**Product:** engine-driven high-pressure fuel pump for common-rail diesel engines

**Who needs it and why**
- A builder of pickup diesel engines. The pump fills the rail; the injectors time the fuel.
- The vehicle has no other fuel pump, so ours must also draw from the tank through the filter.

**Performance**
- Rail pressure: 1,600 bar or more
- Swept volume: at least 950 mm³ a turn
- Speed: up to 3,000 rpm
- Drive torque: never above 50 N·m
- Life: 5,000 hours
- A 12 V signal sets the delivery. If the signal is lost, fuel must still flow; the rail has its own relief valve.

**Environment**
- Diesel at −40 to 70 °C, which is the only lubricant
- No fuel may reach the engine's oil

**Fit**
- Adapter: 50 mm locating bore, three M8 bolts on a 100 mm circle
- Drive gear: 1:5 tapered bore, 25 mm at its wide end, held by an M18 × 1.5 nut
- Rail pipe: M14 × 1.5 nut, 60° cone
- Hoses: 12 mm supply, 8 mm return
- Space, with fittings and transit caps: 200 mm wide, 170 mm high, 200 mm along the shaft
- Mass: 8.5 kg at most

**Business**
- 100,000 a year
- Factory cost: €120 or less

**Our shop**
- We make engine parts in steel and aluminium.
- We can't drill deeper than 14 times a hole's diameter.
- We can't finish edges inside a part; such work is bought in.

**Design reasoning**

**Torque decides the number of plungers**

I size the pump for 1,800 bar, to leave room above the 1,600 asked. The drive torque comes first. For one plunger on an eccentric, the peak is pressure × swept volume / 2, whatever the stroke. At the brief's own limits that is 160 MPa × 950 mm³ / 2 = 76 N·m, against 50 allowed. Two opposed plungers halve it, but the torque then falls to nothing twice a turn and leaves the gear free to rattle. Three plungers at 120° overlap, so their torque varies by only 13%.

Three in line would need three tappet bores side by side. With 24 mm bores and 4 mm between them, that adds 56 mm to a pump that is 178 mm long in star form, and 234 mm doesn't fit into 200. So the plungers stand in a star, in one plane, round one eccentric.

I choose 7.5 mm plungers and an eccentricity of 4.1 mm, which gives a stroke of 8.2 mm. Swept volume is 3 × 44.2 mm² × 8.2 mm = 1,087 mm³ a turn. At 1,800 bar each plunger carries 44.2 × 180 = 7,950 N, and the peak hydraulic torque is 7,950 N × 4.1 mm = 32.6 N·m. I allow 45 with friction.

**Carrying 8 kN on diesel fuel**

A cam with rollers would put this load on a line contact, with only fuel to lubricate it. Instead a ring with three flats rides on the eccentric, and a flat-footed bucket lies on each flat. The flats rise and fall and slide 4.1 mm to either side; the buckets keep the ring from turning. Even at full offset the contact is about 375 mm², or 21 MPa. Ring and buckets are 100Cr6, hardened through and ground.

Bought PTFE-lined bushes carry the ring and the shaft. They cost less than rolling bearings and need no oil. The ring's bush sees about 9.5 MPa (7,950 N on 35 × 24 mm). The two main bushes lie symmetrically beside the eccentric, share this load, and see under 7 MPa from it; the drive gear's side load comes on top. Their collars leave the shaft 0.3 mm of end float. The shaft is forged 16MnCr5, case-hardened except for its thread. Its eccentric is wide enough to contain the 25 mm journal all round, so the ring slips on over the shaft's end.

Spilled feed fuel floods the cam chamber, then leaves for the return through an 8 mm drilling. At the shaft's exit two lip seals stand back to back, one against fuel and one against engine oil.

A spring returns each plunger. It presses with 82 N at the bottom of the stroke; an estimated 40 g tappet needs 0.04 kg × 0.0041 m × (314/s)² = 16 N at 3,000 rpm. At the top it gives 140 N and about 900 MPa in the 2 mm wire. Over 5,000 hours that calls for shot-peened VDSiCr wire. It stays 2.4 mm clear of solid.

**Keeping 1,800 bar in**

Separate barrels could be replaced one by one, but each would add a joint under full pressure and another ground part. I run the plungers in the body itself, with 0.004 mm of play, by grading plungers to bores. The price is that one spoiled bore scraps a body.

The body is 42CrMo4, drop-forged with its parting across the shaft, machined, hardened to 38 HRC, ground, nitrided and honed. The bucket bores are wider than the plug bores in the arms' ends, so they are cut through holes opposite, which cup plugs then close.

A suction valve plate closes each cylinder, clamped by an M18 × 1.5 plug. Fuel pushes on the 8.2 mm chamber with 9.5 kN. I estimate a clamp force of at least 24 kN, still to be tested. That leaves 14.5 kN on a 51 mm² land, or 284 MPa against 180 MPa of fuel. The plug's O-ring sees only feed pressure.

Outlet balls of 5 mm sit in cones behind the cylinders, under closures screwed in from the rear. Two 5.5 mm galleries join the three outlets to one union. From one end each would be 133 mm deep, 24 diameters, so each is drilled 77 mm from both ends: exactly 14. A ball and a set screw close each mouth.

**Feeding and metering**

A pair of sintered gears on the body's rear draws the fuel. They move about 2π × 1.5² × 15 × 15 = 3,180 mm³ a turn, 2.9 times what the plungers sweep. A 3 mm throttle in the suction limits them at speed, and an overflow valve limits feed pressure. Sintering gives finished tooth flanks from the die, which suits the cost aim at this volume.

A bought 12 V solenoid valve throttles the feed to the cylinders. It is open without current, so a lost signal leaves fuel flowing. It points rearward beside the body and adds no length.

The front flange carries the pilot, a main bush and most of the low-pressure passages. Steel would weigh nearly three times as much, so it is die-cast aluminium. The casting brings the ring channel for metered fuel with it; the passages between are cross-drilled and closed with balls, which are staked. Impregnation seals the casting's pores. Draft, cored pockets and machining stock on pilot and joint face follow from the process. Plugs are cold-headed with rolled threads; fittings are turned from hexagon bar. Seals, bushes, balls, screws and the solenoid valve are bought.

**Putting it together**

Bushes and seals are pressed in first. The tappets enter through the cam chamber, each held back by a pin in a vent of its skirt. Shaft and ring follow, the pins come out, and the cup plugs go in. Then come the flange with six screws, the suction valves and plugs, the outlet valves, the gallery balls, the metering valve, the supply pump on two dowels, and the overflow valve and hose fittings.

**Check against the brief**

- Rail pressure: to be tested. The sizes are for 1,800 bar. Where the two galleries cross, in the right arm's outlet, I estimate 855 MPa at sharp edges, above a fatigue limit near 600, so those edges are rounded by 0.5 mm, electrochemically. The model shows them sharp. So is the edge where each 2.2 mm outlet hole enters its cylinder: roughly 4 × 180 = 720 MPa every turn, so it needs rounding too. The stresses at the rounded edges have to be worked out before release, then tested; above 600, the crossings must be redesigned. At their ball seats the two galleries in the right arm have only 3.3 mm of steel between them, and 2.4 mm where the screws' holes end; the stress in that wall is still to be calculated.
- Swept volume: met, 1,087 mm³.
- 3,000 rpm: the springs hold the tappets on the ring; filling at that speed is to be tested.
- Torque: 32.6 N·m before friction; the total is to be tested.
- 5,000 hours: to be tested, above all the bushes and the plungers' fit. The ring's bush sees 9.5 MPa at 5.5 m/s, or 52 MPa·m/s; such linings bear about 2 dry. A fuel film must carry it, and needs a calculation at 70 °C.
- Signal: met, open without current.
- Drawing from the tank: to be tested, especially with air in dry cylinders.
- Fuel temperature: to be tested at −40 °C. FKM seals suit hot diesel, but ordinary grades stiffen at about −20 °C, 20 °C short of the brief, so all O-rings and both shaft seals are of a low-temperature grade made for −40 °C. It costs more.
- No fuel in the oil: not yet met. The model has no vent between the two seals, so fuel that passes the first can reach the oil; a drain to the outside must be added there, then tested.
- Adapter, gear, pipe and hoses: met, with a 50 mm pilot and three 9 mm holes on 100 mm; a 1:5 taper from 25 mm and M18 × 1.5; M14 × 1.5 and a 60° cone; 12 and 8 mm nipples.
- Space: met, about 175 wide, 152 high and 178 mm long.
- Mass: met, 7.4 kg.
- Drilling depth: met, 14 diameters at most.
- Inner edges: bought in. Coining the ball seats, nitriding and honing the body, impregnating the flange and staking its balls are bought in as well.
- Cost: not costed. Plungers in the body, plain bushes, the cast flange, sintered gears and headed plugs serve it. Grading plungers, choosing some gears by width, the bought-in finishing and the low-temperature seals work against it.
- 100,000 a year: forging, casting, heading and sintering suit it.

design.py (build123d, millimetres) builds the pieces and their assembly, and ends with product, the parts list, where each made piece names the folder of its shop programs. Its other words: bodies: what moves as one, the first standing still; joins: how the copies of a body hold; joints: a tree, each at 0 in the pose drawn; flexible: thin and springy; stops: copies that meet at the end of a range; couples: gears, screws, belts and cables; followers: pushed along until they touch; springs: their two ends; order: each copy with the way it comes from, and how far; show: about six seconds of the product at work; stands: false if it is held, hung or bolted down; mounted: what a wall, door or bench holds; part_of: the larger machine; yearly: how many are made in a year; spec: the ratings, loads, sizes and flows of such a product. Part 1 of 2:

FILE: design.py
"""Three-plunger common-rail diesel pump with a gear supply pump.

Flange, body and shaft are built in the pump's frame: z along the shaft toward the drive end, z = 0 at the joint
between flange and body, y up. The pieces of a cylinder are built along their own z, which points away from the shaft.
"""
import math
from collections import namedtuple
from functools import cache

from build123d import *


def polar(angle, r, t=0):
    """The point r out along a direction and t to the left of it."""
    a = math.radians(angle)
    return r * math.cos(a) - t * math.sin(a), r * math.sin(a) + t * math.cos(a)


def along(angle, *corners):
    """Corners (r, t) or (r, t, radius) of an outline, measured along a direction."""
    return [(*polar(angle, r, t), *radius) for r, t, *radius in corners]


def heading(angle):
    return (*polar(angle, 1), 0)


def ahead(at, way, distance):
    return tuple(Vector(at) + Vector(way).normalized() * distance)


# Layout
TOP, RIGHT, LEFT = ARMS = 90, -30, 210
SIDES = [arm + 180 for arm in ARMS]
PORT_SIDE = RIGHT + 180
AXIS_HEIGHT = 63
RAIL_BAR, FEED_BAR = 1800, 9  # the feed stands at 5 bar under load, and rises to 9 when the metering valve is shut
UP, DOWN = (0, 0, 1), (0, 0, -1)
FINE, RELIEF_L, RELIEF = 1.5, 2.65, 2.2  # pitch of the fine threads from M12 up; their relief's length, and depth on the diameter
POINT = math.tan(math.radians(31))  # height of a drill's point over its radius
PLAY, TIGHT = 0.04, 0.05  # running fits and press fits, on the diameter
CORD, BIG_CORD, SQUEEZED, GLAND = 1.5, 2, 0.8, {1.5: 2, 2: 2.65}  # O-ring cords; a groove's depth over the cord, and its width

# Drive
ECCENTRICITY, PLUNGER_D, PLUNGER_PLAY = 4.1, 7.5, 0.004  # plungers are graded to their bores
SHAFT_D, SHAFT_TIP, SHAFT_REAR = 25, 83, -67
THREAD_D, THREAD_L = 18, 12.5  # M18 x 1.5 for the gear's nut
TAPER, TAPER_FROM, TAPER_TO = 1 / 5, 49, 67  # 1:5 seat of the drive gear; it starts clear of the pilot's face
CENTRE_D, CENTRE_SINK, CENTRE_DEPTH = 2.5, 6.3, 6
CAM_Z, CAM_D, CAM_W, END_FLOAT = -25, 35, 25.7, 0.3
RING_D, RING_BORE, RING_FLAT = 52, 39, 23
BUSH_SEAT, BUSH_L, COLLAR_D, COLLAR_T = 28, 25, 35, 1.5  # wrapped bushes to ISO 3547
SPIGOT_L = -CAM_Z - (CAM_W + END_FLOAT) / 2 - COLLAR_T
CHAMBER_D, CHAMBER_FLOOR = 62, 2 * CAM_Z + SPIGOT_L
SEAL_D, SEAL_W = 38, 7

# Cylinder; names that end in _R are distances from the shaft's axis
BUCKET_D, BUCKET_L, BUCKET_BORE, BUCKET_FLOOR = 24, 20.5, 21, 3.5
VENT_D, VENT_Z, VENT_L, VENTS = 4, 3.3, 3.8, 6
PLUNGER_L, FOOT_D, FOOT_T, FOOT_FILLET = 37.6, 11, 2, 0.5
SEAT_D, SEAT_HUB, SEAT_ARM, SEAT_BORE, SEAT_T = 20.7, 12.4, 3.5, 8.6, 1.52
SNAP_WIRE, SNAP_GROOVE_D, SNAP_GROOVE_W, SNAP_Z = 1, 22, 1.1, 7.2
POCKET_R, GUIDE_R, OUTLET_R, PLATE_R, FEED_R, ARM_R = 49, 64.2, 65.5, 69.5, 72.5, 88.5
CYLINDER_D, CYLINDER_LEAD = 8.2, 8.5  # the pumping chamber over the plunger's guide, and the chamfer at the guide's mouth
PLATE_D, PLATE_WAIST, PLATE_T, PLATE_RIM, GUIDE_D, GUIDE_L = 16.2, 14.5, 5.5, 1.6, 4.8, 2.5
LAND_D, LAND_H = 11.5, 0.3  # the plate's sealing land: the plug clamps it with 24 to 34 kN, against 9.5 kN of fuel
STEM_D, POPPET_D, POPPET_LIFT, THROAT_D, THROAT_L, VALVE_SEAT_D = 3, 6, 0.8, 4.8, 4, 7.2
PLATE_CROSS, PLATE_CROSS_Z, PLATE_VENT, PLATE_VENT_AT = 2, 2.9, 1.2, 3.9
RETAINER_Z, RETAINER_L, RETAINER_D, RETAINER_T = PLATE_T + GUIDE_L + POPPET_LIFT, 2.5, 7, 0.8
CRIMP_Z, CRIMP_W, CRIMP_GROOVE, CRIMP_WAIST = 0.5, 0.9, 2.55, 4.5
PLUG_M, PLUG_HEAD_D, PLUG_HEAD_L, PLUG_L, PLUG_KEY, PLUG_SOCKET = 18, 20, 3.6, 13.5, 10, 5
PLUG_RECESS_D, PLUG_RECESS_L, PLUG_BORE_L, PLUG_TAP_L = 9.5, 6.4, 5.6, 14.5
PLUG_RING_Z, PLUG_THREAD_L = PLUG_L - PLUG_HEAD_L / 2, PLUG_L - PLUG_HEAD_L - FINE
ACCESS_D, CORE_PLUG_R, CORE_PLUG_L = 26, 35, 6

# Outlet valves and the galleries that join them
BALL_D, BALL_TIGHT = 5, 0.07
BALL_SEAT = BALL_D - BALL_TIGHT
OUTLET_HOLE, OUTLET_BORE, OUTLET_APEX, OUTLET_LIFT, CLOSURE_SEAT = 2.2, 6.2, -38, 1, -56
BALL_Z = OUTLET_APEX - BALL_D / 2 * math.hypot(1, POINT)
CUP_D, CUP_APEX, CUP_T, CUP_STEM_D, CUP_STEM_L = 5.4, 1.2, 2.4, 3.3, 3
CUP_Z = BALL_Z - BALL_D / 2 * math.hypot(1, POINT) + CUP_APEX
CLOSURE_M, CLOSURE_L, CLOSURE_NOSE, CLOSURE_THREAD_L, CLOSURE_KEY, CLOSURE_SOCKET, CLOSURE_TAP_L = 14, 12, 8.5, 7.4, 6, 5, 9.7
GALLERY_Z, GALLERY_D, GALLERY_ENTRY, GALLERY_BALL = -47.8, 5.5, 20, 6.5
GRUB_M, GRUB_PITCH, GRUB_L, GRUB_CUP, GRUB_HOLE_L = 8, 1, 8, 5, 11.5
GALLERIES = [(TOP, -60), (RIGHT, 120), (LEFT, 0), (RIGHT, 180)]  # arm and direction; each gallery is drilled from both ends
UNION_HEX, UNION_BORE, UNION_CONE, UNION_L = 17, 3, 7.5, 34  # M14 x 1.5 with the 60 degree cone of ISO 2974

# Springs
Spring = namedtuple("Spring", "wire outer coils free")
PLUNGER_SPRING, SUCTION_SPRING = Spring(2, 19.5, 4.25, 34.5), Spring(0.5, 6, 3.5, 9.6)  # the suction valve opens at 1.8 bar
OUTLET_SPRING, OVERFLOW_SPRING = Spring(0.7, 5, 7, 12.3), Spring(0.6, 4.5, 12, 21.3)  # the outlet valve opens at 11 bar, the overflow valve at 4.2

# Flange
LOBE_Z, POCKET_Z, DECK_Z, BOSS_Z, PILOT_Z, LOBE_R, CAST_STOCK = 12.5, 13, 23, 25, 47, 83.5, 0.5
PILOT_D, PILOT_LEAD_D, PILOT_LEAD_Z = 50, 49.4, 38  # centres the pump in the engine's adapter
SEAL_Z, RELIEF_BORE, RELIEF_Z = PILOT_Z - 0.5 - 2 * SEAL_W, 35.5, 21
MOUNT_D, BOSS_D, MOUNTS = 9, 19.5, [polar(side, 50) for side in SIDES]  # three M8 bolts on a circle of 100
SCREWS = [*along(TOP, (67, 14.5), (64, -16)), *along(RIGHT, (60, 14.5), (64.5, -14.5)), *along(LEFT, (60, -14.5), (64.5, 14.5))]
SCREW_M, SCREW_L, SCREW_CLEAR, SCREW_SINK, SCREW_SEAT_Z = 6, 20, 6.6, 11, 6.3
DATUM_PAD = (31.5, -38.5)
DECK = [(0, -65.3, 13), (38.5, -43, 7), (38.5, -32.5, 4.5), (27.5, -30, 3), (58.5, 24.5, 12), (51, 38, 12), (40, 38, 2), (40, 49.5, 4),
        (-10, 49.5, 5), (-14.5, 54, 4), (-23, 54, 3), (-25.5, 59.5, 3.5), (-46, 59.5, 4), (-51, 53.5, 4), (-64, 55.5, 9), (-70, 38, 6),
        (-83.5, 38, 6), (-84, 23, 8), (-92.5, 15, 14), (-86, -17, 6), (-77.5, -19.5, 4), (-65, -5, 4), (-45.5, -9, 18), (-36, -23, 20),
        (-38, -41, 12)]
LOBES = [*along(RIGHT, (35, -33.5, 4), (70, -24.5, 5), (LOBE_R, -11, 5), (LOBE_R, 11, 5), (70.5, 23.5, 5), (30, 34.5, 5)),
         *along(TOP, (35, -28.5, 5), (57, -28.5, 5), (61, -25.5, 3), (68.5, -25.5, 5), (LOBE_R, -11, 5), (LOBE_R, 11, 5), (69, 23.5, 5), (30, 23.5, 5)),
         *along(LEFT, (40, -34, 5), (66, -34, 5), (LOBE_R, -22, 5), (LOBE_R, 11, 5), (71, 23.5, 5), (35, 33.5, 4))]
LUMP = [(-27, 47, 3), (-6, 47, 3), (-6.5, 60, 6), (-21.5, 60, 3), (-27, 55, 3)]
POCKETS = [[(-24, 38, 3.5), (-24, 20.5, 3.5), (-10, 29, 22), (17, 29, 28), (32, 3, 3.5), (33, 38, 3.5)],
           [(-55, 32.5, 3.5), (-70, 32.5, 8), (-74.5, 19.5, 5), (-55, 10.5, 3.5)]]
RIBS = [(RIGHT, 8, 36.5, 9, 76, 0.4), (TOP, 8, 46, 6.5, 75, 0.8), (LEFT, 13, 40, 3.5, 79.5, 3.5)]  # direction, width, from, height, to, height

# Pockets that core the flange out from behind, by the height of their ceilings; they keep 2 of metal round the fuel passages
LOW, MID, HIGH, CORE_DRAFT, CORE_CORNER, FEED_RIB, BALL_RIB = 10.3, 13.8, 19, 1.5, 1.3, 3.5, 4.6


def beside_rib(arm, side, screw, start, *rest):
    """A pocket between a lobe's drilling and the boss of its screw."""
    corners = [(start, FEED_RIB), (80, BALL_RIB), (80, 9), (screw + 9.5, 18), (screw + 7, 10), (screw + 3, 7.4), (screw - 3, 7.4), (screw - 7.7, 12), *rest]
    return along(arm, *[(r, t * side) for r, t in corners])


CORINGS = {
    LOW: [beside_rib(RIGHT, 1, 60, 40, (53, 24), (40, 27), (36, 18)), beside_rib(RIGHT, -1, 64.5, 40, (58, 23.5), (47, 26.5), (37, 15)),
          beside_rib(LEFT, 1, 64.5, 40, (58, 23.5), (48, 26), (40, 16)), beside_rib(LEFT, -1, 60, 40, (54, 22), (60, 23), (60, 31), (55, 32), (41, 16.5)),
          beside_rib(TOP, -1, 64, 48.5, (56, 24), (48.5, 24)), along(LEFT, (70.5, -21), (80, -12.5), (80, -20), (65, -30), (64, -24.5)),
          [(-FEED_RIB, 48.5), (-BALL_RIB, 80), (-9.5, 80), (-13, 75.5), (-7.7, 70.5), (-7.4, 62), (-8.5, 59), (-8, 48.5)],
          [(12, 38), (28, 29), (34.5, 21), (33.5, 37.5)], [(-13, 38), (-26.5, 38), (-26.5, 30)],
          [(-53, 16), (-53, 27), (-50, 36), (-57.5, 37.5), (-63.3, 17.5), (-59.5, 13.5)], [(-70.7, 20.2), (-65.2, 38.5), (-73.5, 34), (-74, 26.5), (-81, 25), (-81, 19.7)]],
    MID: [[(-43.5, 32.5), (-43.8, 39.5), (-55, 43.5), (-56.5, 35)], [(29.1, 40), (33, 40), (33, 46), (29.1, 46)], [(4.4, 40), (20.4, 40), (20.4, 46), (4.4, 46)],
          [(-4.4, 40), (-4.4, 46), (-11, 46), (-10, 57), (-22, 57), (-26, 53.5), (-26, 40)]],
    18: [[(-85, 0), (-82.5, -7), (-73.5, -7), (-72.5, -3), (-77, -3)], [(-64.5, 1.5), (-65.3, -1.5), (-44, -8.3), (-36.5, -16.5), (-39.3, -6.9)]],
    HIGH: [[(40, 2), (48, 16), (36.5, 18)], [(1, -40.3), (22, -34), (34, -36), (34, -40), (5, -57.5), (8, -48)],
           [(-1, -40.3), (-8, -48), (-5, -57.5), (-33, -39), (-33.5, -24.5), (-23, -33)], [(-45, 41), (-45, 51), (-52.5, 51), (-54, 44.5)],
           [(-39.6, 2.5), (-49.2, 4.7), (-49, 11), (-51.5, 15), (-51, 18), (-36.5, 17.5)]]}
CORE_PINS = [(37, 33.5), (-51, 30.8), (-32, 26.3), (-59.9, 10.1), (-78, 22.5), (-68, 35.7)]
HUB_SLOT_R, HUB_SLOT_W, HUB_SLOTS = 23.5, 7, 6

# Passages in the flange, from their mouths inward
LOWER_Z, UPPER_Z, PASSAGE_D, MAIN_D, BRANCH_D, MOUTH_L, MOUTH_SINK, BALL_DEPTH = 7, 17, 4, 3.8, 3.5, 6, 8, 3.4
CHANNEL_R, CHANNEL_W, CHANNEL_Z, CHANNEL_TOP, CHANNEL_DEEP = 33.9, 4.4, 9.5, 19, (146, 222)  # ring channel of metered fuel; start and arc of its deep part
METER_AT, METER_WAY, METER_SCREWS = (-74.5, 8.5), -17, [(-79, 30.5), (-79, -12), (-53.5, 9)]
METER_BORES, METER_RINGS_Z, METER_M, METER_SCREW_L, METER_PLATE_T = ((17, 10), (14, 20)), (2.6, 12.5), 5, 14, 3
FEED_AT = ahead((*METER_AT, 0), heading(METER_WAY), 32)[:2]
SPILL_AT, SPILL_Z, SPILL_D, SPILL_BALL, RISER_AT, BAR_END = polar(60, 49.5), 18.4, 5.1, 5.5, (-60, 42.5), 39.1
BLEED_AT = (0, SPILL_AT[1])  # where the top feed meets the restrictor
CROSSINGS = [*[polar(arm, FEED_R) for arm in ARMS], FEED_AT, SPILL_AT, BLEED_AT]
CROSSING_RING, FACE_RING, SPIGOT_RING = 4.5, 73, 58  # bores of O-rings
OVERFLOW_AT, OVERFLOW_M, OVERFLOW_TAP_L, OVERFLOW_BORES = (-35.5, 58.2, 12.5), 14, 13, ((12.5, 18.5), (10, 27))
OVERFLOW_HEX, OVERFLOW_HEAD_D, OVERFLOW_HEAD_L, OVERFLOW_THREAD_L, OVERFLOW_L = 19, 20.5, 7, 12, 25
WASHER_T, WASHER_SEAT, WASHER_SINK = 1.5, 4.5, 0.7  # a recess centres each sealing washer: its width over the thread's, and its depth
OVERFLOW_INLET, OVERFLOW_PORTS = 3.5, ((2.5, -18.5), (1.2, -13))  # spill port and vent of the spring's room: diameter, place
PISTON_D, PISTON_L, PISTON_Z, PISTON_NOSE, PISTON_STEM, PISTON_LIFT, OVERFLOW_BALL_Z = BALL_SEAT - 0.03, 6, -23.5, 4.2, 3, 4.5, 4

# Body
PARTING_Z, ARM_Z, LUG_Z, NOSE_Z, REAR_Z, FORGE_STOCK, FORGE_DRAFT, SIDE_R, PORT_R = -30, -40, -52, -56, -68, 1.2, 5, 45, 62.5
WAIST_R = 42.6  # each side is hollowed for the head of a mounting bolt
BODY = [*along(RIGHT, (44, -26.6, 8), (76, -22, 10), (92.5, -15.5, 5), (92.5, 14, 5), (78, 17.5, 8), (56, 29, 10), (44, 26.6, 8)),
        *along(30, (WAIST_R, 0, 20), (SIDE_R, 14, 4), (59.5, 16, 4), (59.5, 30, 10), (57.3, 36, 10)),
        *along(TOP, (92.5, -13, 5), (92.5, 13, 5), (78.5, 21.5, 5)),
        *along(PORT_SIDE, (66.5, -52, 8), (66.5, -18, 4), (SIDE_R, -14, 4), (WAIST_R, 0, 20)),
        *along(LEFT, (44, -27.5, 8), (58, -26.5, 10), (78, -18, 8), (92.5, -14.5, 5), (92.5, 15.5, 5), (76, 22, 10), (44, 26.6, 8)), (0, -WAIST_R, 20)]
REAR = [*along(RIGHT, (46, -24.2, 8), (81, -13, 9), (81, 12.5, 9), (56, 19, 10), (46, 22.7, 8)),
        *along(TOP, (46, -22.7, 8), (74, -14, 8), (88.2, 3, 4), (79.5, 20, 5)),
        *along(PORT_SIDE, (66, -48, 8), (66, -18.5, 4), (SIDE_R - 1, -15, 4), (WAIST_R - 1, 0, 20)),
        *along(LEFT, (46, -24.2, 8), (79, -17.5, 5), (90, 0.5, 5), (74, 15, 8), (46, 24.2, 8)), (0, -WAIST_R, 20)]
LUG = along(30, (30, 15, 5), (58.8, 17, 5), (58.8, 30, 5), (30, 37, 5))
NOSE = along(RIGHT, (65, -15, 3), (80.9, -16.5, 3), (86.6, -6.5, 3), (86.6, 6.5, 3), (80.9, 16.5, 3), (65, 13, 3))  # holds two gallery screws
Port = namedtuple("Port", "t z thread hex tube bore length")
RETURN, INLET = Port(-37, -19, 12, 17, 8, 6, 30), Port(-31, -49, 14, 19, 12, 8, 44)  # M12 x 1.5 and M14 x 1.5
PORT_SPOT_D, PORT_TAP_L, NIPPLE_THREAD_L, NIPPLE_HEX_L, BARB, CAP_WALL, CAP_BEAD = 24, 13, 12, 6, 1.2, 1, 0.4
RESTRICTOR_M, RESTRICTOR_L, RESTRICTOR_BORE = 3, 5, 0.45  # bleeds air, and what a shut metering valve leaks, from the top feed to the return
SUCTION_THROTTLE_D = 3  # limits the supply pump at speed
DRAIN_D, DRAIN_R = 3, 20.5  # drain of the room behind the rear bush
RETURN_D, RETURN_FROM, RETURN_TO = 8, (*polar(120, CHAMBER_D / 2), -13), (*polar(PORT_SIDE, 43.5, RETURN.t), -22)  # cam chamber to return port

# Supply pump: x toward the idler, z rearward from the housing's joint face
MODULE, TEETH, GEAR_W, BACKLASH, JOURNAL_D, JOURNAL_LEAD, WEB_T = 1.5, 15, 15, 0.1, 12, 0.4, 3.5
GEAR_GAP, GEAR_D, POCKET_PLAY, GEAR_FLOAT, JOURNAL_L = MODULE * TEETH, MODULE * (TEETH + 2), 0.08, 0.03, GEAR_W - WEB_T - 0.2
GEARS, MESH = [(0, 0), (GEAR_GAP, 0)], (GEAR_GAP / 2, 0)
TRAP_D, TRAP_DEPTH, TRAP_LAND = 6.35, 1, 4.3  # two reliefs let out the fuel that is trapped between meshing teeth
SUCTION_AT, PRESSURE_AT, SUPPLY_PORT_D = (MESH[0], 30), (26, -19.5), 6
SUPPLY_AT, SUPPLY_R, SUPPLY_BASE, SUPPLY_WALL, SUPPLY_PLATE_T, SUPPLY_PLATE_BORE, EAR_R = (3.5, 0.5), 40, 7, 4, 4.5, 11, 8  # the rim clears the mounting bolts
SUPPLY_SCREWS = [ahead(SUPPLY_AT, heading(PORT_SIDE - arm), 45)[:2] for arm in ARMS]
DOWEL_D, DOWEL_L, DOWEL_IN, DOWELS = 5, 18, 6.5, [(0, 19.5), (0, -19.5)]  # centre the housing on the shaft
SUPPLY_RING, REAR_RING, PORT_RING = 71, 46, 8  # bores of O-rings
SUPPLY_PLATE_HOLES = [((0, 0), SUPPLY_PLATE_BORE), *[(at, SUPPLY_PORT_D) for at in (SUCTION_AT, PRESSURE_AT, *DOWELS)], *[(at, SCREW_CLEAR) for at in SUPPLY_SCREWS]]
COUPLING_HEX, COUPLING_IN, COUPLING_PLAY, COUPLING_L, COUPLING_LEAD = 8, 8, 0.2, 17.2, 0.7


def on_body(point):
    """Where a point of the supply pump lies on the body's rear face."""
    return (*polar(PORT_SIDE, point[0], -point[1]), REAR_Z)


# Holes

Drilling = namedtuple("Drilling", "at way d depth tap tap_depth sink flat", defaults=(0, 0, 0, False))


def plugged(point, z, angle, before, length, d=MAIN_D, ball=BALL_D):
    """A cross drilling through a point, with a seat for the ball that closes it."""
    at = ahead((*point, z), heading(angle), -before)
    return [Drilling(at, heading(angle), ball - BALL_TIGHT, MOUTH_L, sink=MOUTH_SINK), Drilling(at, heading(angle), d, length)]


MOUNT_HOLES = [Drilling((*at, BOSS_Z), DOWN, MOUNT_D, BOSS_Z + 1, sink=MOUNT_D + 0.8) for at in MOUNTS]
SCREW_HOLES = [Drilling((*at, LOBE_Z), DOWN, SCREW_CLEAR, LOBE_Z + 1) for at in SCREWS]
SCREW_SINKS = [Drilling((*at, LOBE_Z + 4), DOWN, SCREW_SINK, LOBE_Z + 4 - SCREW_SEAT_Z, flat=True) for at in SCREWS]
METER_PILOTS = [Drilling((*at, DECK_Z), DOWN, 4.2, DECK_Z + 1, sink=METER_M + 0.8) for at in METER_SCREWS]
METER_THREADS = [Drilling((*at, 0), UP, 4.2, METER_SCREW_L, METER_M, METER_SCREW_L - 1) for at in METER_SCREWS]
METER_HOLES = [Drilling((*METER_AT, z), UP, d, depth - z, sink=d + 0.8, flat=True) for (d, depth), z in zip(METER_BORES, (0, METER_BORES[0][1]))]
CROSSING_HOLES = [Drilling((*at, 0), UP, PASSAGE_D, depth, flat=True) for at, depth in zip(CROSSINGS, (*[LOWER_Z + 1] * 3, 12.5, SPILL_Z - 1, MID))]
RISER = Drilling((*RISER_AT, 0), UP, BALL_SEAT, HIGH)
OVERFLOW_SEAT = [Drilling(ahead(OVERFLOW_AT, heading(90), 2), heading(270), OVERFLOW_M + WASHER_SEAT, 2, flat=True),
                 Drilling(OVERFLOW_AT, heading(270), *OVERFLOW_BORES[0], OVERFLOW_M, OVERFLOW_TAP_L, flat=True),
                 Drilling(OVERFLOW_AT, heading(270), *OVERFLOW_BORES[1], flat=True)]
CROSS_DRILLINGS = [
    *[plugged(polar(arm, LOBE_R), LOWER_Z, arm + 180, -0.4, 47.5, BRANCH_D) for arm in ARMS],  # ring channel to the cylinders
    plugged(METER_AT, LOWER_Z, METER_WAY, 16.3, 48.5),  # feed to the metering valve
    plugged(METER_AT, UPPER_Z, METER_WAY, 15.8, 57.3, 4.1),  # metering valve to the ring channel
    plugged(RISER_AT, LOWER_Z, 253.5, 11.8, 46),  # feed on to the riser
    plugged(RISER_AT, UPPER_Z + 0.7, -21, 6.8, 33)]  # riser to the overflow valve
SPILL = plugged((BAR_END, SPILL_AT[1]), SPILL_Z, 180, 0, 71.3, SPILL_D, SPILL_BALL)  # overflow valve to the cam chamber
SEAL_DRAIN = Drilling((0, 17, RELIEF_Z), (0, *polar(-55, 1)), DRAIN_D, 7)
SUPPLY_HOLES = [Drilling((*at, 0), UP, SCREW_CLEAR, SUPPLY_BASE + 1) for at in SUPPLY_SCREWS]
DOWEL_SEATS = [Drilling((*at, 0), UP, DOWEL_D - 0.03, DOWEL_IN + 0.5, flat=True) for at in DOWELS]

TRAP_RELIEFS = [Drilling((MESH[0], side * (TRAP_LAND + TRAP_D) / 2, 0), UP, TRAP_D, GEAR_W + TRAP_DEPTH, flat=True) for side in (-1, 1)]
VENT_HOLES = [Drilling((*polar(a, BUCKET_D / 2), VENT_Z), heading(a + 180), VENT_D, VENT_L) for a in range(0, 360, 360 // VENTS)]

PLATE_HOLES = [Drilling((0, -PLATE_WAIST / 2, PLATE_CROSS_Z), heading(90), PLATE_CROSS, PLATE_WAIST),
               Drilling((0, PLATE_VENT_AT, PLATE_T), DOWN, PLATE_VENT, PLATE_T - PLATE_CROSS_Z)]
OVERFLOW_HOLES = [Drilling((0, -OVERFLOW_BORES[1][0] / 2, z), heading(90), d, OVERFLOW_BORES[1][0]) for d, z in OVERFLOW_PORTS]


def gallery(arm, angle):
    """A drilling through an outlet and halfway to the next, with a thread for the screw that holds its ball."""
    way = heading(angle)
    at = ahead((*polar(arm, OUTLET_R), GALLERY_Z), way, -GALLERY_ENTRY)
    return [Drilling(at, way, GRUB_M - GRUB_PITCH, GRUB_HOLE_L, GRUB_M, GRUB_HOLE_L - 1.5 * GRUB_PITCH),
            Drilling(at, way, GALLERY_D, math.ceil(GALLERY_ENTRY + OUTLET_R * math.sqrt(3) / 2))]


BLEED = Drilling((*BLEED_AT, -SQUEEZED * CORD), (0, *polar(-70, 1)), 2.5, 13.5, RESTRICTOR_M, RESTRICTOR_L + 1.6)
FEED_WAY = Vector(*FEED_AT, -8) - Vector(on_body(PRESSURE_AT))
RETURN_WAY = Vector(RETURN_TO) - Vector(RETURN_FROM)  # drilled through the chamber's mouth; it keeps the buckets' pulses off the shaft seal
RETURN_HOLE = Drilling(ahead(RETURN_FROM, RETURN_WAY, -RETURN_D / 2), tuple(RETURN_WAY.normalized()), RETURN_D, RETURN_WAY.length + RETURN_D / 2)
BODY_DRILLINGS = [*[h for g in GALLERIES for h in gallery(*g)], Drilling(on_body(PRESSURE_AT), tuple(FEED_WAY.normalized()), 5, FEED_WAY.length),
                  Drilling((*SPILL_AT, -1.5), tuple(Vector(*polar(60, -0.5), -0.87).normalized()), 3.5, 39), BLEED, RETURN_HOLE]


# Features that many pieces share

BASE, LID = (Align.CENTER, Align.CENTER, Align.MIN), (Align.CENTER, Align.CENTER, Align.MAX)


def turned(profile, mode=Mode.ADD):
    """Revolves a half section (radius, z) about z."""
    revolve(Face(Wire.make_polygon([(r, 0, z) for r, z in profile])), Axis.Z, mode=mode)


def sleeve(outer, inner, z0, z1, mode=Mode.ADD):
    turned([(inner / 2, z0), (outer / 2, z0), (outer / 2, z1), (inner / 2, z1)], mode)


def hexagon(across, z0, z1, mode=Mode.ADD):
    with BuildSketch(Plane.XY.offset(z0)) as section:
        RegularPolygon(across / 2, 6, major_radius=False)
    extrude(section.sketch, z1 - z0, mode=mode)


def outline(corners, z=0):
    """A face through corners (x, y, radius)."""
    face = Face(Wire.make_polygon([(x, y, z) for x, y, _ in corners]))
    for x, y, radius in corners:
        face = face.fillet_2d(radius, [face.vertices().sort_by_distance((x, y, z))[0]])
    return face


def drafted(face, height, angle, edge=0):
    """A face raised along z with draft, its far edge rounded."""
    way = (0, 0, math.copysign(1, height))
    with BuildPart(mode=Mode.PRIVATE) as block:
        extrude(face, abs(height), dir=way)
        draft(block.faces().sort_by(Axis.Z)[1:-1], Plane(face.center(), z_dir=way), angle)
        if edge:
            fillet(block.faces().sort_by(Axis((0, 0, 0), way))[-1].edges(), edge)
    return block.part


def drill(*holes):
    """Drills each hole to the depth of its full diameter; threads are plain at the major diameter."""
    tools = []
    for h in holes:
        r, mouth = h.d / 2, (h.tap or h.d) / 2
        profile = [(h.sink / 2 + 1, -1), (mouth, h.sink / 2 - mouth)] if h.sink else [(mouth, -1)]
        profile += [(mouth, h.tap_depth), (r, h.tap_depth)] * bool(h.tap)
        profile += [(r, h.depth), (0, h.depth + (0 if h.flat else r * POINT)), (0, -1)]
        section = Face(Wire.make_polygon([(x, 0, z) for x, z in profile]))
        tools.append(Solid.revolve(section, 360, Axis.Z).moved(Plane(h.at, z_dir=h.way).location))
    add(tools, mode=Mode.SUBTRACT)


def face_groove(bore, cord):
    """Outer and inner diameter of the groove for an O-ring in a face."""
    return bore + 2 * cord + 0.2, bore + 2 * cord + 0.2 - 2 * GLAND[cord]


def shaft_groove(bore, cord, z):
    """Cuts the groove for an O-ring that seals in a bore."""
    sleeve(bore, bore - 2 * SQUEEZED * cord, z - GLAND[cord] / 2, z + GLAND[cord] / 2, Mode.SUBTRACT)


def thread_under(shoulder, d, length):
    """Half section of a fine thread under a shoulder, from its tip to its relief."""
    root, tip = (d - RELIEF) / 2, shoulder - length
    return [(root, tip), (d / 2, tip + RELIEF / 2), (d / 2, shoulder - RELIEF_L), (root, shoulder - RELIEF_L), (root, shoulder)]


# Flange

def rib(angle, width, start, high, end, low):
    """A rib on a lobe, blended into the lobe's face."""
    blend = [(width / 2 + 1.5, 0), (width / 2, 0.2), (width / 2 - 0.8, 0.75), (width / 2 - 2.2, 0.98)]
    with BuildPart(mode=Mode.PRIVATE) as p:
        for r, height in ((start, high), (end, low), (end + 0.3 * low + 1, 0)):
            with BuildSketch(Plane.YZ.offset(r)):
                with BuildLine():
                    half = [(t, LOBE_Z - 0.2 + (height + 0.1) * f) for t, f in blend]
                    crown = Spline(*half, *[(-t, z) for t, z in half[::-1]])
                    Polyline(crown @ 1, (-half[0][0], LOBE_Z - 2), (half[0][0], LOBE_Z - 2), crown @ 0)
                make_face()
        loft(ruled=True)
    return p.part.rotate(Axis.Z, angle)


def arc_slot(r, width, start, arc, z):
    with BuildSketch(Plane.XY.offset(z)) as slot:
        SlotArc(Edge.make_circle(r, start_angle=start, end_angle=start + arc), width)
    return slot.sketch.face()


@cache
def flange_outside():
    """The flange as cast, before it is cored out."""
    joint, pilot, spigot = -CAST_STOCK, PILOT_D / 2 + CAST_STOCK, CHANNEL_R - CHANNEL_W / 2
    with BuildPart() as p:
        add(drafted(outline(DECK, joint), DECK_Z - joint, 3, 2))
        add(drafted(outline(LOBES, joint), LOBE_Z - joint, 3, 3))
        fillet([e for e in p.edges(Select.NEW) if e.center().Z > 0], 1.5)
        for corners in POCKETS:
            pocket = drafted(outline(corners, DECK_Z), POCKET_Z - DECK_Z, 6, 2)
            add(pocket, mode=Mode.SUBTRACT)
            fillet([e for e in p.edges().group_by(Axis.Z)[-1] if pocket.distance_to(e @ 0.5) < 0.001], 1.5)
        add([rib(*r) for r in RIBS])
        add(drafted(outline(LUMP, LOBE_Z - 2), 6, 6, 2))
        with Locations([(*at, DECK_Z - 1) for at in MOUNTS]):
            Cone(BOSS_D / 2 + 1, BOSS_D / 2 - 0.2, BOSS_Z + CAST_STOCK - DECK_Z + 1, align=BASE)
        with Locations((*DATUM_PAD, DECK_Z - 1)):
            Cone(4.4, 3.5, 2.5, align=BASE)
        turned([(0, joint - SPIGOT_L), (spigot - 0.3, joint - SPIGOT_L), (spigot, joint), (pilot, joint), (pilot, DECK_Z - 1), (pilot + 2, DECK_Z - 1),
                (pilot + 0.3, BOSS_Z - 0.5), (pilot - 0.2, PILOT_Z + CAST_STOCK), (0, PILOT_Z + CAST_STOCK)])
    return p.part


@cache
def flange_corings():
    # the ring channel and the pockets in the joint face
    joint, face, lean = -CAST_STOCK, -CAST_STOCK - SPIGOT_L, (CHANNEL_Z + CAST_STOCK) * math.tan(math.radians(CORE_DRAFT))
    inner, outer = CHANNEL_R - CHANNEL_W / 2, CHANNEL_R + CHANNEL_W / 2
    with BuildPart() as channel:
        turned([(inner, joint), (outer, joint), (outer - lean, CHANNEL_Z), (inner + lean, CHANNEL_Z)])
        fillet(channel.edges().group_by(Axis.Z)[-1], 0.6)
        add(drafted(arc_slot(CHANNEL_R, CHANNEL_W - 2 * lean, *CHANNEL_DEEP, CHANNEL_Z - 1), CHANNEL_TOP - CHANNEL_Z + 1, 1, 0.5))
    pockets = [drafted(outline([(*c, CORE_CORNER) for c in corners], joint), ceiling - joint, CORE_DRAFT, 0.5)
               for ceiling, group in CORINGS.items() for corners in group]
    pins = [drafted(Face(Wire.make_circle(2, Plane((*at, joint)))), HIGH - joint, CORE_DRAFT, 0.5) for at in CORE_PINS]
    slot = drafted(arc_slot(HUB_SLOT_R, HUB_SLOT_W, -18, 36, face), HIGH - face, 1, 1)
    return [channel.part, *pockets, *pins, *[slot.rotate(Axis.Z, TOP + k * 360 / HUB_SLOTS) for k in range(HUB_SLOTS)]]


SPIGOT = [((CHAMBER_D - PLAY) / 2 - 0.5, -SPIGOT_L), ((CHAMBER_D - PLAY) / 2, 1 - SPIGOT_L), ((CHAMBER_D - PLAY) / 2, 0)]
PILOT = [(PILOT_LEAD_D / 2 - 0.5, PILOT_Z), (PILOT_LEAD_D / 2, PILOT_Z - 2), (PILOT_LEAD_D / 2, PILOT_LEAD_Z + 1), (PILOT_D / 2, PILOT_LEAD_Z), (PILOT_D / 2, BOSS_Z)]
SEAL_BORE = [(SEAL_D / 2 + 0.4, PILOT_Z), (SEAL_D / 2, PILOT_Z - 0.7), (SEAL_D / 2, SEAL_Z), (RELIEF_BORE / 2, SEAL_Z), (RELIEF_BORE / 2, RELIEF_Z)]


@cache
def make_flange():
    with BuildPart() as p:
        add(flange_outside())
        add(flange_corings(), mode=Mode.SUBTRACT)
        turned([(0, PILOT_Z + 1), (100, PILOT_Z + 1), (100, BOSS_Z), *PILOT[::-1], *SEAL_BORE, (BUSH_SEAT / 2, RELIEF_Z), (BUSH_SEAT / 2, 0.5 - SPIGOT_L),
                (BUSH_SEAT / 2 + 0.5, -SPIGOT_L), *SPIGOT, (100, 0), (100, -SPIGOT_L - 1), (0, -SPIGOT_L - 1)], Mode.SUBTRACT)
        shaft_groove(CHAMBER_D, BIG_CORD, -SPIGOT_L / 2)
        drill(*MOUNT_HOLES, *SCREW_HOLES, *METER_PILOTS)
        drill(*SCREW_SINKS, *METER_THREADS, *METER_HOLES, *CROSSING_HOLES, RISER)
        drill(*OVERFLOW_SEAT, SEAL_DRAIN)
        for holes in zip(*CROSS_DRILLINGS, SPILL):
            drill(*holes)
    return p.part


# Body

@cache
def body_forging():
    with BuildPart() as p:
        add(drafted(outline(BODY, PARTING_Z), FORGE_STOCK - PARTING_Z, FORGE_DRAFT, 2.5))
        add(drafted(outline(BODY, PARTING_Z), ARM_Z - PARTING_Z, FORGE_DRAFT, 3))
        add(drafted(outline(LUG, PARTING_Z), LUG_Z - PARTING_Z, FORGE_DRAFT, 2.5))
        add(drafted(outline(NOSE, PARTING_Z), NOSE_Z - PARTING_Z, FORGE_DRAFT, 2))
        add(drafted(outline(REAR, PARTING_Z), REAR_Z - FORGE_STOCK - PARTING_Z, FORGE_DRAFT, 1.5))
    return p.part


CHAMBER = [(CHAMBER_D / 2 + 0.5, 0), (CHAMBER_D / 2, -1.5), (CHAMBER_D / 2, CHAMBER_FLOOR), (BUSH_SEAT / 2 + 0.5, CHAMBER_FLOOR),
           (BUSH_SEAT / 2, CHAMBER_FLOOR - 0.5), (BUSH_SEAT / 2, REAR_Z)]
PORT_ENDS = {RETURN: 31.5, INLET: SUCTION_AT[0] + 1.3}  # the return runs on to vent the top spring pocket, the inlet ends over the suction port


def port_mouth(port):
    return (*polar(PORT_SIDE, PORT_R, port.t), port.z)


def port_holes(port):
    mouth, way = port_mouth(port), heading(RIGHT)
    return [Drilling(ahead(mouth, way, -4), way, PORT_SPOT_D, 4 - WASHER_SINK, flat=True), Drilling(ahead(mouth, way, -4), way, port.thread + WASHER_SEAT, 4, flat=True),
            Drilling(mouth, way, port.thread - FINE, PORT_TAP_L + 2.5, port.thread, PORT_TAP_L), Drilling(mouth, way, port.bore, PORT_R - PORT_ENDS[port])]


def cylinder_holes(arm):  # the plunger runs in the body itself
    end, way = (*polar(arm, ARM_R), CAM_Z), heading(arm + 180)
    return [Drilling(end, way, PLUG_HEAD_D, PLUG_BORE_L, sink=PLUG_HEAD_D + 0.8, flat=True), Drilling(end, way, PLUG_M - FINE, ARM_R - PLATE_R, PLUG_M, PLUG_TAP_L, flat=True),
            Drilling(end, way, CYLINDER_D, ARM_R - GUIDE_R), Drilling(end, way, PLUNGER_D, ARM_R - POCKET_R + 1)]


def bucket_holes(arm):  # cut through a plugged hole opposite; the spring's pocket has a plain floor, with no guide nose in it
    at, way, reach = (*polar(arm + 180, SIDE_R + 1), CAM_Z), heading(arm), SIDE_R + 1 + POCKET_R
    return [Drilling(at, way, ACCESS_D, SIDE_R + 1 - CORE_PLUG_R, flat=True), Drilling(at, way, BUCKET_D, reach, flat=True), Drilling(at, way, CYLINDER_LEAD, reach)]


def outlet_holes(arm):
    at = (*polar(arm, OUTLET_R), REAR_Z)
    return [Drilling(at, UP, CLOSURE_M - FINE, CLOSURE_SEAT - REAR_Z, CLOSURE_M, CLOSURE_TAP_L, flat=True),
            Drilling(at, UP, OUTLET_BORE, OUTLET_APEX - OUTLET_BORE / 2 * POINT - REAR_Z), Drilling(at, UP, OUTLET_HOLE, CAM_Z - 3 - REAR_Z)]


# Holes in the body's two faces
FRONT_THREADS = [Drilling((*at, 0), DOWN, SCREW_M - 1, 18, SCREW_M, 15.5) for at in SCREWS]
CROSSING_SEATS = [Drilling((*at, 0), DOWN, CROSSING_RING + 2 * CORD, SQUEEZED * CORD, flat=True) for at in CROSSINGS]
FEED_HOLES = [Drilling((*at, 0), DOWN, PASSAGE_D, depth) for at, depth in zip(CROSSINGS, (17.5, 17.5, 17.5, 9, 2))]
REAR_THREADS = [Drilling(on_body(at), UP, SCREW_M - 1, 13, SCREW_M, 10.5) for at in SUPPLY_SCREWS]

PORT_SEATS = [Drilling(on_body(at), UP, PORT_RING + 2 * CORD, SQUEEZED * CORD, flat=True) for at in (SUCTION_AT, PRESSURE_AT)]
DOWEL_HOLES = [Drilling(on_body(at), UP, DOWEL_D + 0.1, DOWEL_L - DOWEL_IN - SUPPLY_PLATE_T + 1) for at in DOWELS]

REAR_SEAT = Drilling((0, 0, REAR_Z), UP, REAR_RING + 2 * BIG_CORD, SQUEEZED * BIG_CORD, flat=True)
SUCTION_HOLE = Drilling(on_body(SUCTION_AT), UP, SUCTION_THROTTLE_D, INLET.z - REAR_Z)
REAR_DRAIN = Drilling((0, -DRAIN_R, REAR_Z), UP, DRAIN_D, CHAMBER_FLOOR - REAR_Z)


@cache
def make_body():
    with BuildPart() as p:
        add(body_forging())
        turned([(0, 2), (100, 2), (100, 0), *CHAMBER, (100, REAR_Z), (100, REAR_Z - 2), (0, REAR_Z - 2)], Mode.SUBTRACT)
        with PolarLocations(ARM_R + 5, len(ARMS), TOP):
            Box(10, 50, -3 * REAR_Z, mode=Mode.SUBTRACT)
        for arm in ARMS:
            drill(*cylinder_holes(arm), *bucket_holes(arm))
            drill(*outlet_holes(arm))
        for port in PORT_ENDS:
            drill(*port_holes(port))
        sleeve(*face_groove(FACE_RING, CORD), -SQUEEZED * CORD, 1, Mode.SUBTRACT)
        drill(*FRONT_THREADS, *CROSSING_SEATS, *FEED_HOLES, *REAR_THREADS, *PORT_SEATS, *DOWEL_HOLES, REAR_SEAT, SUCTION_HOLE, REAR_DRAIN)
        for hole in BODY_DRILLINGS:
            drill(hole)
    return p.part


# Drive

JOURNAL_R, THREAD_ROOT, THREAD_FROM = (SHAFT_D - PLAY) / 2, (THREAD_D - RELIEF) / 2, SHAFT_TIP - THREAD_L
SHAFT = [(JOURNAL_R - 0.8, SHAFT_REAR), (JOURNAL_R, SHAFT_REAR + 0.8), (JOURNAL_R, TAPER_FROM), (JOURNAL_R - TAPER * (TAPER_TO - TAPER_FROM) / 2, TAPER_TO),
         (THREAD_ROOT, TAPER_TO), (THREAD_ROOT, THREAD_FROM), (THREAD_D / 2, THREAD_FROM), (THREAD_D / 2, SHAFT_TIP - RELIEF / 2), (THREAD_ROOT, SHAFT_TIP)]
COUPLING_HOLE, SHOULDER_FILLET = Drilling((0, 0, SHAFT_REAR), UP, COUPLING_HEX + 0.4, COUPLING_IN + 0.3), 0.5


def make_shaft():
    cam = (CAM_D - PLAY) / 2
    with BuildPart() as p:
        turned([(0, SHAFT_REAR), *SHAFT, (0, SHAFT_TIP)])
        with Locations((0, -ECCENTRICITY, CAM_Z)):
            Cylinder(cam, CAM_W)
        fillet(p.edges(Select.NEW), SHOULDER_FILLET)
        chamfer([e for e in p.edges().filter_by(GeomType.CIRCLE) if abs(e.radius - cam) < 0.001], 0.3)
        with Locations((0, 0, SHAFT_TIP)):
            CounterSinkHole(CENTRE_D / 2, CENTRE_SINK / 2, CENTRE_DEPTH, 60)
        drill(Drilling((0, 0, SHAFT_TIP), DOWN, CENTRE_D, CENTRE_DEPTH), COUPLING_HOLE)
        hexagon(COUPLING_HEX + COUPLING_PLAY, SHAFT_REAR, SHAFT_REAR + COUPLING_IN, Mode.SUBTRACT)
    return p.part


def make_polygon_ring():
    with BuildPart() as p:
        sleeve(RING_D, RING_BORE, -CAM_W / 2, CAM_W / 2)
        chamfer(p.edges().filter_by(GeomType.CIRCLE), 0.5)
        with PolarLocations(RING_FLAT + 5, len(ARMS), TOP):
            Box(10, RING_D, RING_D, mode=Mode.SUBTRACT)
    return p.part


# Cylinder, all that lies under the face of its plug

SKIRT_R = (BUCKET_D - PLAY) / 2
BUCKET = [(0, 0), (SKIRT_R - 0.5, 0), (SKIRT_R, 0.5), (SKIRT_R, BUCKET_L - 0.5), (SKIRT_R - 0.5, BUCKET_L), (BUCKET_BORE / 2, BUCKET_L),
          (BUCKET_BORE / 2, BUCKET_FLOOR + 0.4), (BUCKET_BORE / 2 - 0.4, BUCKET_FLOOR), (0, BUCKET_FLOOR)]


def make_bucket():  # its whole foot bears on the ring; the vents are in the skirt, and take the pins that hold it back in assembly
    with BuildPart() as p:
        turned(BUCKET)
        sleeve(SNAP_GROOVE_D, 0, SNAP_Z, SNAP_Z + SNAP_GROOVE_W, Mode.SUBTRACT)
        drill(*VENT_HOLES)
    return p.part


def make_plunger():
    r = (PLUNGER_D - PLUNGER_PLAY) / 2
    with BuildPart() as p:
        turned([(0, 0), (FOOT_D / 2 - 0.4, 0), (FOOT_D / 2, 0.4), (FOOT_D / 2, FOOT_T), (r, FOOT_T), (r, PLUNGER_L - 0.3), (r - 0.3, PLUNGER_L), (0, PLUNGER_L)])
        fillet(p.edges().filter_by(GeomType.CIRCLE).sort_by_distance((0, 0, FOOT_T))[0], FOOT_FILLET)
    return p.part


def make_spring_seat():  # fuel passes between its four arms
    with BuildPart() as p:
        with BuildSketch() as star:
            Circle(SEAT_HUB / 2)
            for angle in (-45, 45):
                Rectangle(2 * SEAT_D, SEAT_ARM, angle)
            Circle(SEAT_D / 2, mode=Mode.INTERSECT)
            fillet(star.vertices(), 1)
            Circle(SEAT_BORE / 2, mode=Mode.SUBTRACT)
        extrude(amount=SEAT_T)
    return p.part


def make_valve_plate():
    with BuildPart() as p:
        turned([(VALVE_SEAT_D / 2, 0), (LAND_D / 2, 0), (LAND_D / 2 + LAND_H, LAND_H), (PLATE_D / 2, LAND_H), (PLATE_D / 2, PLATE_RIM), (PLATE_WAIST / 2, PLATE_RIM),
                (PLATE_WAIST / 2, PLATE_T), (GUIDE_D / 2, PLATE_T), (GUIDE_D / 2, PLATE_T + GUIDE_L), (STEM_D / 2, PLATE_T + GUIDE_L), (STEM_D / 2, THROAT_L),
                (THROAT_D / 2, THROAT_L), (THROAT_D / 2, (VALVE_SEAT_D - THROAT_D) / 2)])
        drill(*PLATE_HOLES)
    return p.part


def make_poppet():
    r, rim, top = (STEM_D - PLAY) / 2, (VALVE_SEAT_D - POPPET_D) / 2, RETAINER_Z + RETAINER_L
    with BuildPart() as p:
        turned([(0, 0), (POPPET_D / 2, 0), (POPPET_D / 2, rim), (r, rim + POPPET_D / 2 - r), (r, top - 0.3), (r - 0.3, top), (0, top)])
        sleeve(STEM_D, CRIMP_GROOVE, RETAINER_Z + CRIMP_Z, RETAINER_Z + CRIMP_Z + CRIMP_W, Mode.SUBTRACT)
    return p.part


RETAINER = [(GUIDE_D / 2, 0), (GUIDE_D / 2, RETAINER_L - RETAINER_T), (RETAINER_D / 2, RETAINER_L - RETAINER_T), (RETAINER_D / 2, RETAINER_L)]


def make_spring_retainer():  # crimped into the poppet's groove; it centres the spring, and stops the lift on the guide's end
    bore = STEM_D - PLAY
    with BuildPart() as p:
        turned([(bore / 2, 0), *RETAINER, (bore / 2, RETAINER_L)])
        sleeve(bore, CRIMP_GROOVE, CRIMP_Z, CRIMP_Z + CRIMP_W)
        sleeve(GUIDE_D, CRIMP_WAIST, CRIMP_Z, CRIMP_Z + CRIMP_W, Mode.SUBTRACT)
    return p.part


PLUG_NECK = PLUG_M / 2 - 0.325 * FINE  # radius of the plain shank over the rolled thread; it stays in the body's counterbore
PLUG = [(0, PLUG_RECESS_L), (PLUG_RECESS_D / 2, PLUG_RECESS_L), (PLUG_RECESS_D / 2, 0), (PLATE_WAIST / 2, 0), (PLUG_M / 2, 1.2), (PLUG_M / 2, PLUG_THREAD_L),
        (PLUG_NECK, PLUG_THREAD_L), (PLUG_NECK, PLUG_L - PLUG_HEAD_L), (PLUG_HEAD_D / 2 - 0.15, PLUG_L - PLUG_HEAD_L), (PLUG_HEAD_D / 2 - 0.15, PLUG_L - 0.3),
        (PLUG_HEAD_D / 2 - 0.45, PLUG_L), (0, PLUG_L)]


def make_cylinder_plug():
    with BuildPart() as p:
        turned(PLUG)
        shaft_groove(PLUG_HEAD_D, CORD, PLUG_RING_Z)
        hexagon(PLUG_KEY, PLUG_L - PLUG_SOCKET, PLUG_L, Mode.SUBTRACT)
    return p.part


# Outlet

CLOSURE_TIP = [(CLOSURE_NOSE / 2, 0), (CLOSURE_M / 2 - 1.2, 1.3), (CLOSURE_M / 2 - 1.2, CLOSURE_L - CLOSURE_THREAD_L - 1.2),
               (CLOSURE_M / 2, CLOSURE_L - CLOSURE_THREAD_L)]
OUTLET_PLUG = [(0, 0), *CLOSURE_TIP, (CLOSURE_M / 2, CLOSURE_L - 0.8), (CLOSURE_M / 2 - 0.8, CLOSURE_L), (0, CLOSURE_L)]


def make_ball_cup():
    with BuildPart() as p:
        turned([(0, CUP_APEX), (CUP_APEX / POINT, 0), (CUP_D / 2, 0), (CUP_D / 2, CUP_T), (CUP_STEM_D / 2, CUP_T),
                (CUP_STEM_D / 2, CUP_T + CUP_STEM_L - 0.3), (CUP_STEM_D / 2 - 0.3, CUP_T + CUP_STEM_L), (0, CUP_T + CUP_STEM_L)])
    return p.part


def make_outlet_plug():
    with BuildPart() as p:
        turned(OUTLET_PLUG)
        hexagon(CLOSURE_KEY, CLOSURE_L - CLOSURE_SOCKET, CLOSURE_L, Mode.SUBTRACT)
    return p.part


UNION_HEX_Z = CLOSURE_L + RELIEF_L, CLOSURE_L + RELIEF_L + NIPPLE_HEX_L


def hex_collar(across, z0, z1):
    """Half section of a collar that leaves a chamfered hexagon."""
    return [(across / 2 - 0.2, z0), (0.6 * across, z0 + 1.2), (0.6 * across, z1 - 1.2), (across / 2 - 0.2, z1)]


def make_outlet_union():
    (low, high), cone = UNION_HEX_Z, (UNION_CONE - UNION_BORE) / 2 * math.sqrt(3)
    outer_thread = [(r, UNION_L + high - z) for r, z in thread_under(UNION_L, CLOSURE_M, UNION_L - high)]
    with BuildPart() as p:
        turned([(UNION_BORE / 2, 0), *CLOSURE_TIP, *thread_under(low, CLOSURE_M, low)[2:], *hex_collar(UNION_HEX, low, high), *outer_thread[::-1],
                (UNION_CONE / 2, UNION_L), (UNION_BORE / 2, UNION_L - cone)])
        hexagon(UNION_HEX, 0, UNION_L, Mode.INTERSECT)
    return p.part


# Low-pressure fittings

def make_overflow_valve():
    nose, head = (OVERFLOW_BORES[1][0] - PLAY) / 2, OVERFLOW_HEAD_D / 2
    with BuildPart() as p:
        turned([(OVERFLOW_INLET / 2, -OVERFLOW_L), (nose - 0.4, -OVERFLOW_L), (nose, 0.4 - OVERFLOW_L), (nose, -OVERFLOW_THREAD_L),
                *thread_under(0, OVERFLOW_M, OVERFLOW_THREAD_L), (head, 0), (head, OVERFLOW_HEAD_L - 0.6), (head - 1.2, OVERFLOW_HEAD_L),
                (BALL_SEAT / 2, OVERFLOW_HEAD_L), (BALL_SEAT / 2, PISTON_Z), (OVERFLOW_INLET / 2, PISTON_Z)])
        hexagon(OVERFLOW_HEX, -OVERFLOW_L, OVERFLOW_HEAD_L, Mode.INTERSECT)
        drill(*OVERFLOW_HOLES)
    return p.part


def make_overflow_piston():  # its stem guides the spring and stops on the ball
    r, stem, tip = PISTON_D / 2, PISTON_STEM / 2, OVERFLOW_BALL_Z - BALL_D / 2 - PISTON_LIFT - PISTON_Z
    with BuildPart() as p:
        turned([(0, 0), (PISTON_NOSE / 2, 0), (PISTON_NOSE / 2, 0.5), (r, 1.1), (r, PISTON_L - 0.2), (r - 0.2, PISTON_L), (stem, PISTON_L),
                (stem, tip - 0.3), (stem - 0.3, tip), (0, tip)])
    return p.part


def nipple(port):
    r, tip = port.tube / 2, port.length
    with BuildPart() as p:
        turned([(port.bore / 2, -NIPPLE_THREAD_L), *thread_under(0, port.thread, NIPPLE_THREAD_L), *hex_collar(port.hex, 0, NIPPLE_HEX_L),
                (r + 2, NIPPLE_HEX_L), (r, NIPPLE_HEX_L + 8), (r, tip - 6), (r + BARB / 2, tip - 4.5), (r + BARB / 2, tip - 3), (r - 0.3, tip), (port.bore / 2, tip)])
        hexagon(port.hex, -NIPPLE_THREAD_L, tip, Mode.INTERSECT)
    return p.part


def make_return_nipple():
    return nipple(RETURN)


def make_inlet_nipple():
    return nipple(INLET)


def cap(port, depth, rim_d, skirt):
    """A soft transit cap; z = 0 at the nipple's tip."""
    grip, lean = (port.tube + BARB) / 2, math.tan(math.radians(0.6))
    top, mouth, rim = grip - 3 * lean, grip + (depth - 3) * lean, rim_d / 2
    bead = [(grip + 0.02, -4.5), (grip - CAP_BEAD, -5.5), (grip - CAP_BEAD, -6), (grip + 0.04, -7.2)]  # snaps behind the barb
    flare = [(rim - CAP_WALL, -depth), (rim - CAP_WALL + 0.2, -depth - skirt), (rim + 0.2, -depth - skirt)] if skirt else [(rim + 0.05, -depth)]
    with BuildPart() as p:
        turned([(0, 0), (top, 0), *bead, (mouth, -depth), *flare, (rim, CAP_WALL - depth), (mouth + CAP_WALL, CAP_WALL - depth), (top + CAP_WALL, CAP_WALL), (0, CAP_WALL)])
        fillet(p.edges().group_by(Axis.Z)[-1], 0.9)
        fillet([e for e in p.edges().filter_by(GeomType.CIRCLE) if min(abs(e.radius - r) for r in (top, mouth + CAP_WALL, rim - CAP_WALL)) < 0.001], 0.3)
    return p.part


def make_return_cap():
    return cap(RETURN, 9.5, 16.5, 0)


def make_inlet_cap():
    return cap(INLET, 14, 21, 7)


# Supply pump

def gear_teeth(outer):
    pitch_r, pressure = GEAR_GAP / 2, math.radians(20)
    base, tip, root = pitch_r * math.cos(pressure), outer / 2, pitch_r - 1.25 * MODULE

    def half_tooth(r):
        roll = math.acos(base / r)
        return math.degrees((math.pi * MODULE - BACKLASH) / (4 * pitch_r) + math.tan(pressure) - pressure - math.tan(roll) + roll)

    radii = [base + (tip - base) * f for f in (0, 0.1, 0.3, 0.6, 1)]
    with BuildSketch() as teeth:
        with BuildLine():
            for k in range(TEETH):
                a, step, foot = k * 360 / TEETH, 360 / TEETH, half_tooth(base)
                rise, fall = (Spline([polar(a + side * half_tooth(r), r) for r in radii]) for side in (-1, 1))
                ThreePointArc(rise @ 1, polar(a, tip), fall @ 1)
                ThreePointArc(fall @ 0, polar(a + step / 2, root), polar(a + step - foot, base))
        make_face()
    return teeth.sketch.face()


def make_gear():
    with BuildPart() as p:
        extrude(gear_teeth(GEAR_D), GEAR_W - GEAR_FLOAT, dir=UP)
        sleeve(JOURNAL_D, 0, WEB_T, GEAR_W, Mode.SUBTRACT)
        hexagon(COUPLING_HEX + COUPLING_PLAY, 0, WEB_T, Mode.SUBTRACT)
    return p.part


COUPLING = [(0.6 * COUPLING_HEX - 2 * COUPLING_LEAD, 0), (0.6 * COUPLING_HEX, COUPLING_LEAD), (0.6 * COUPLING_HEX, COUPLING_L - COUPLING_LEAD),
            (0.6 * COUPLING_HEX - 2 * COUPLING_LEAD, COUPLING_L)]


def make_coupling():
    with BuildPart() as p:
        turned([(0, 0), *COUPLING, (0, COUPLING_L)])
        hexagon(COUPLING_HEX, 0, COUPLING_L, Mode.INTERSECT)
    return p.part


@cache
def supply_outline():
    with BuildSketch() as s:
        with Locations(SUPPLY_AT):
            Circle(SUPPLY_R)
        with Locations(SUPPLY_SCREWS):
            Circle(EAR_R)
        fillet([v for v in s.vertices() if abs(v.distance_to(SUPPLY_AT) - SUPPLY_R) < 0.001 and abs(v.Y) > 1], 5)
    return s.sketch.face()


def make_supply_plate():
    with BuildPart() as p:
        extrude(supply_outline(), SUPPLY_PLATE_T, dir=DOWN)
        drill(*[Drilling((*at, 0), DOWN, d, SUPPLY_PLATE_T) for at, d in SUPPLY_PLATE_HOLES])
    return p.part
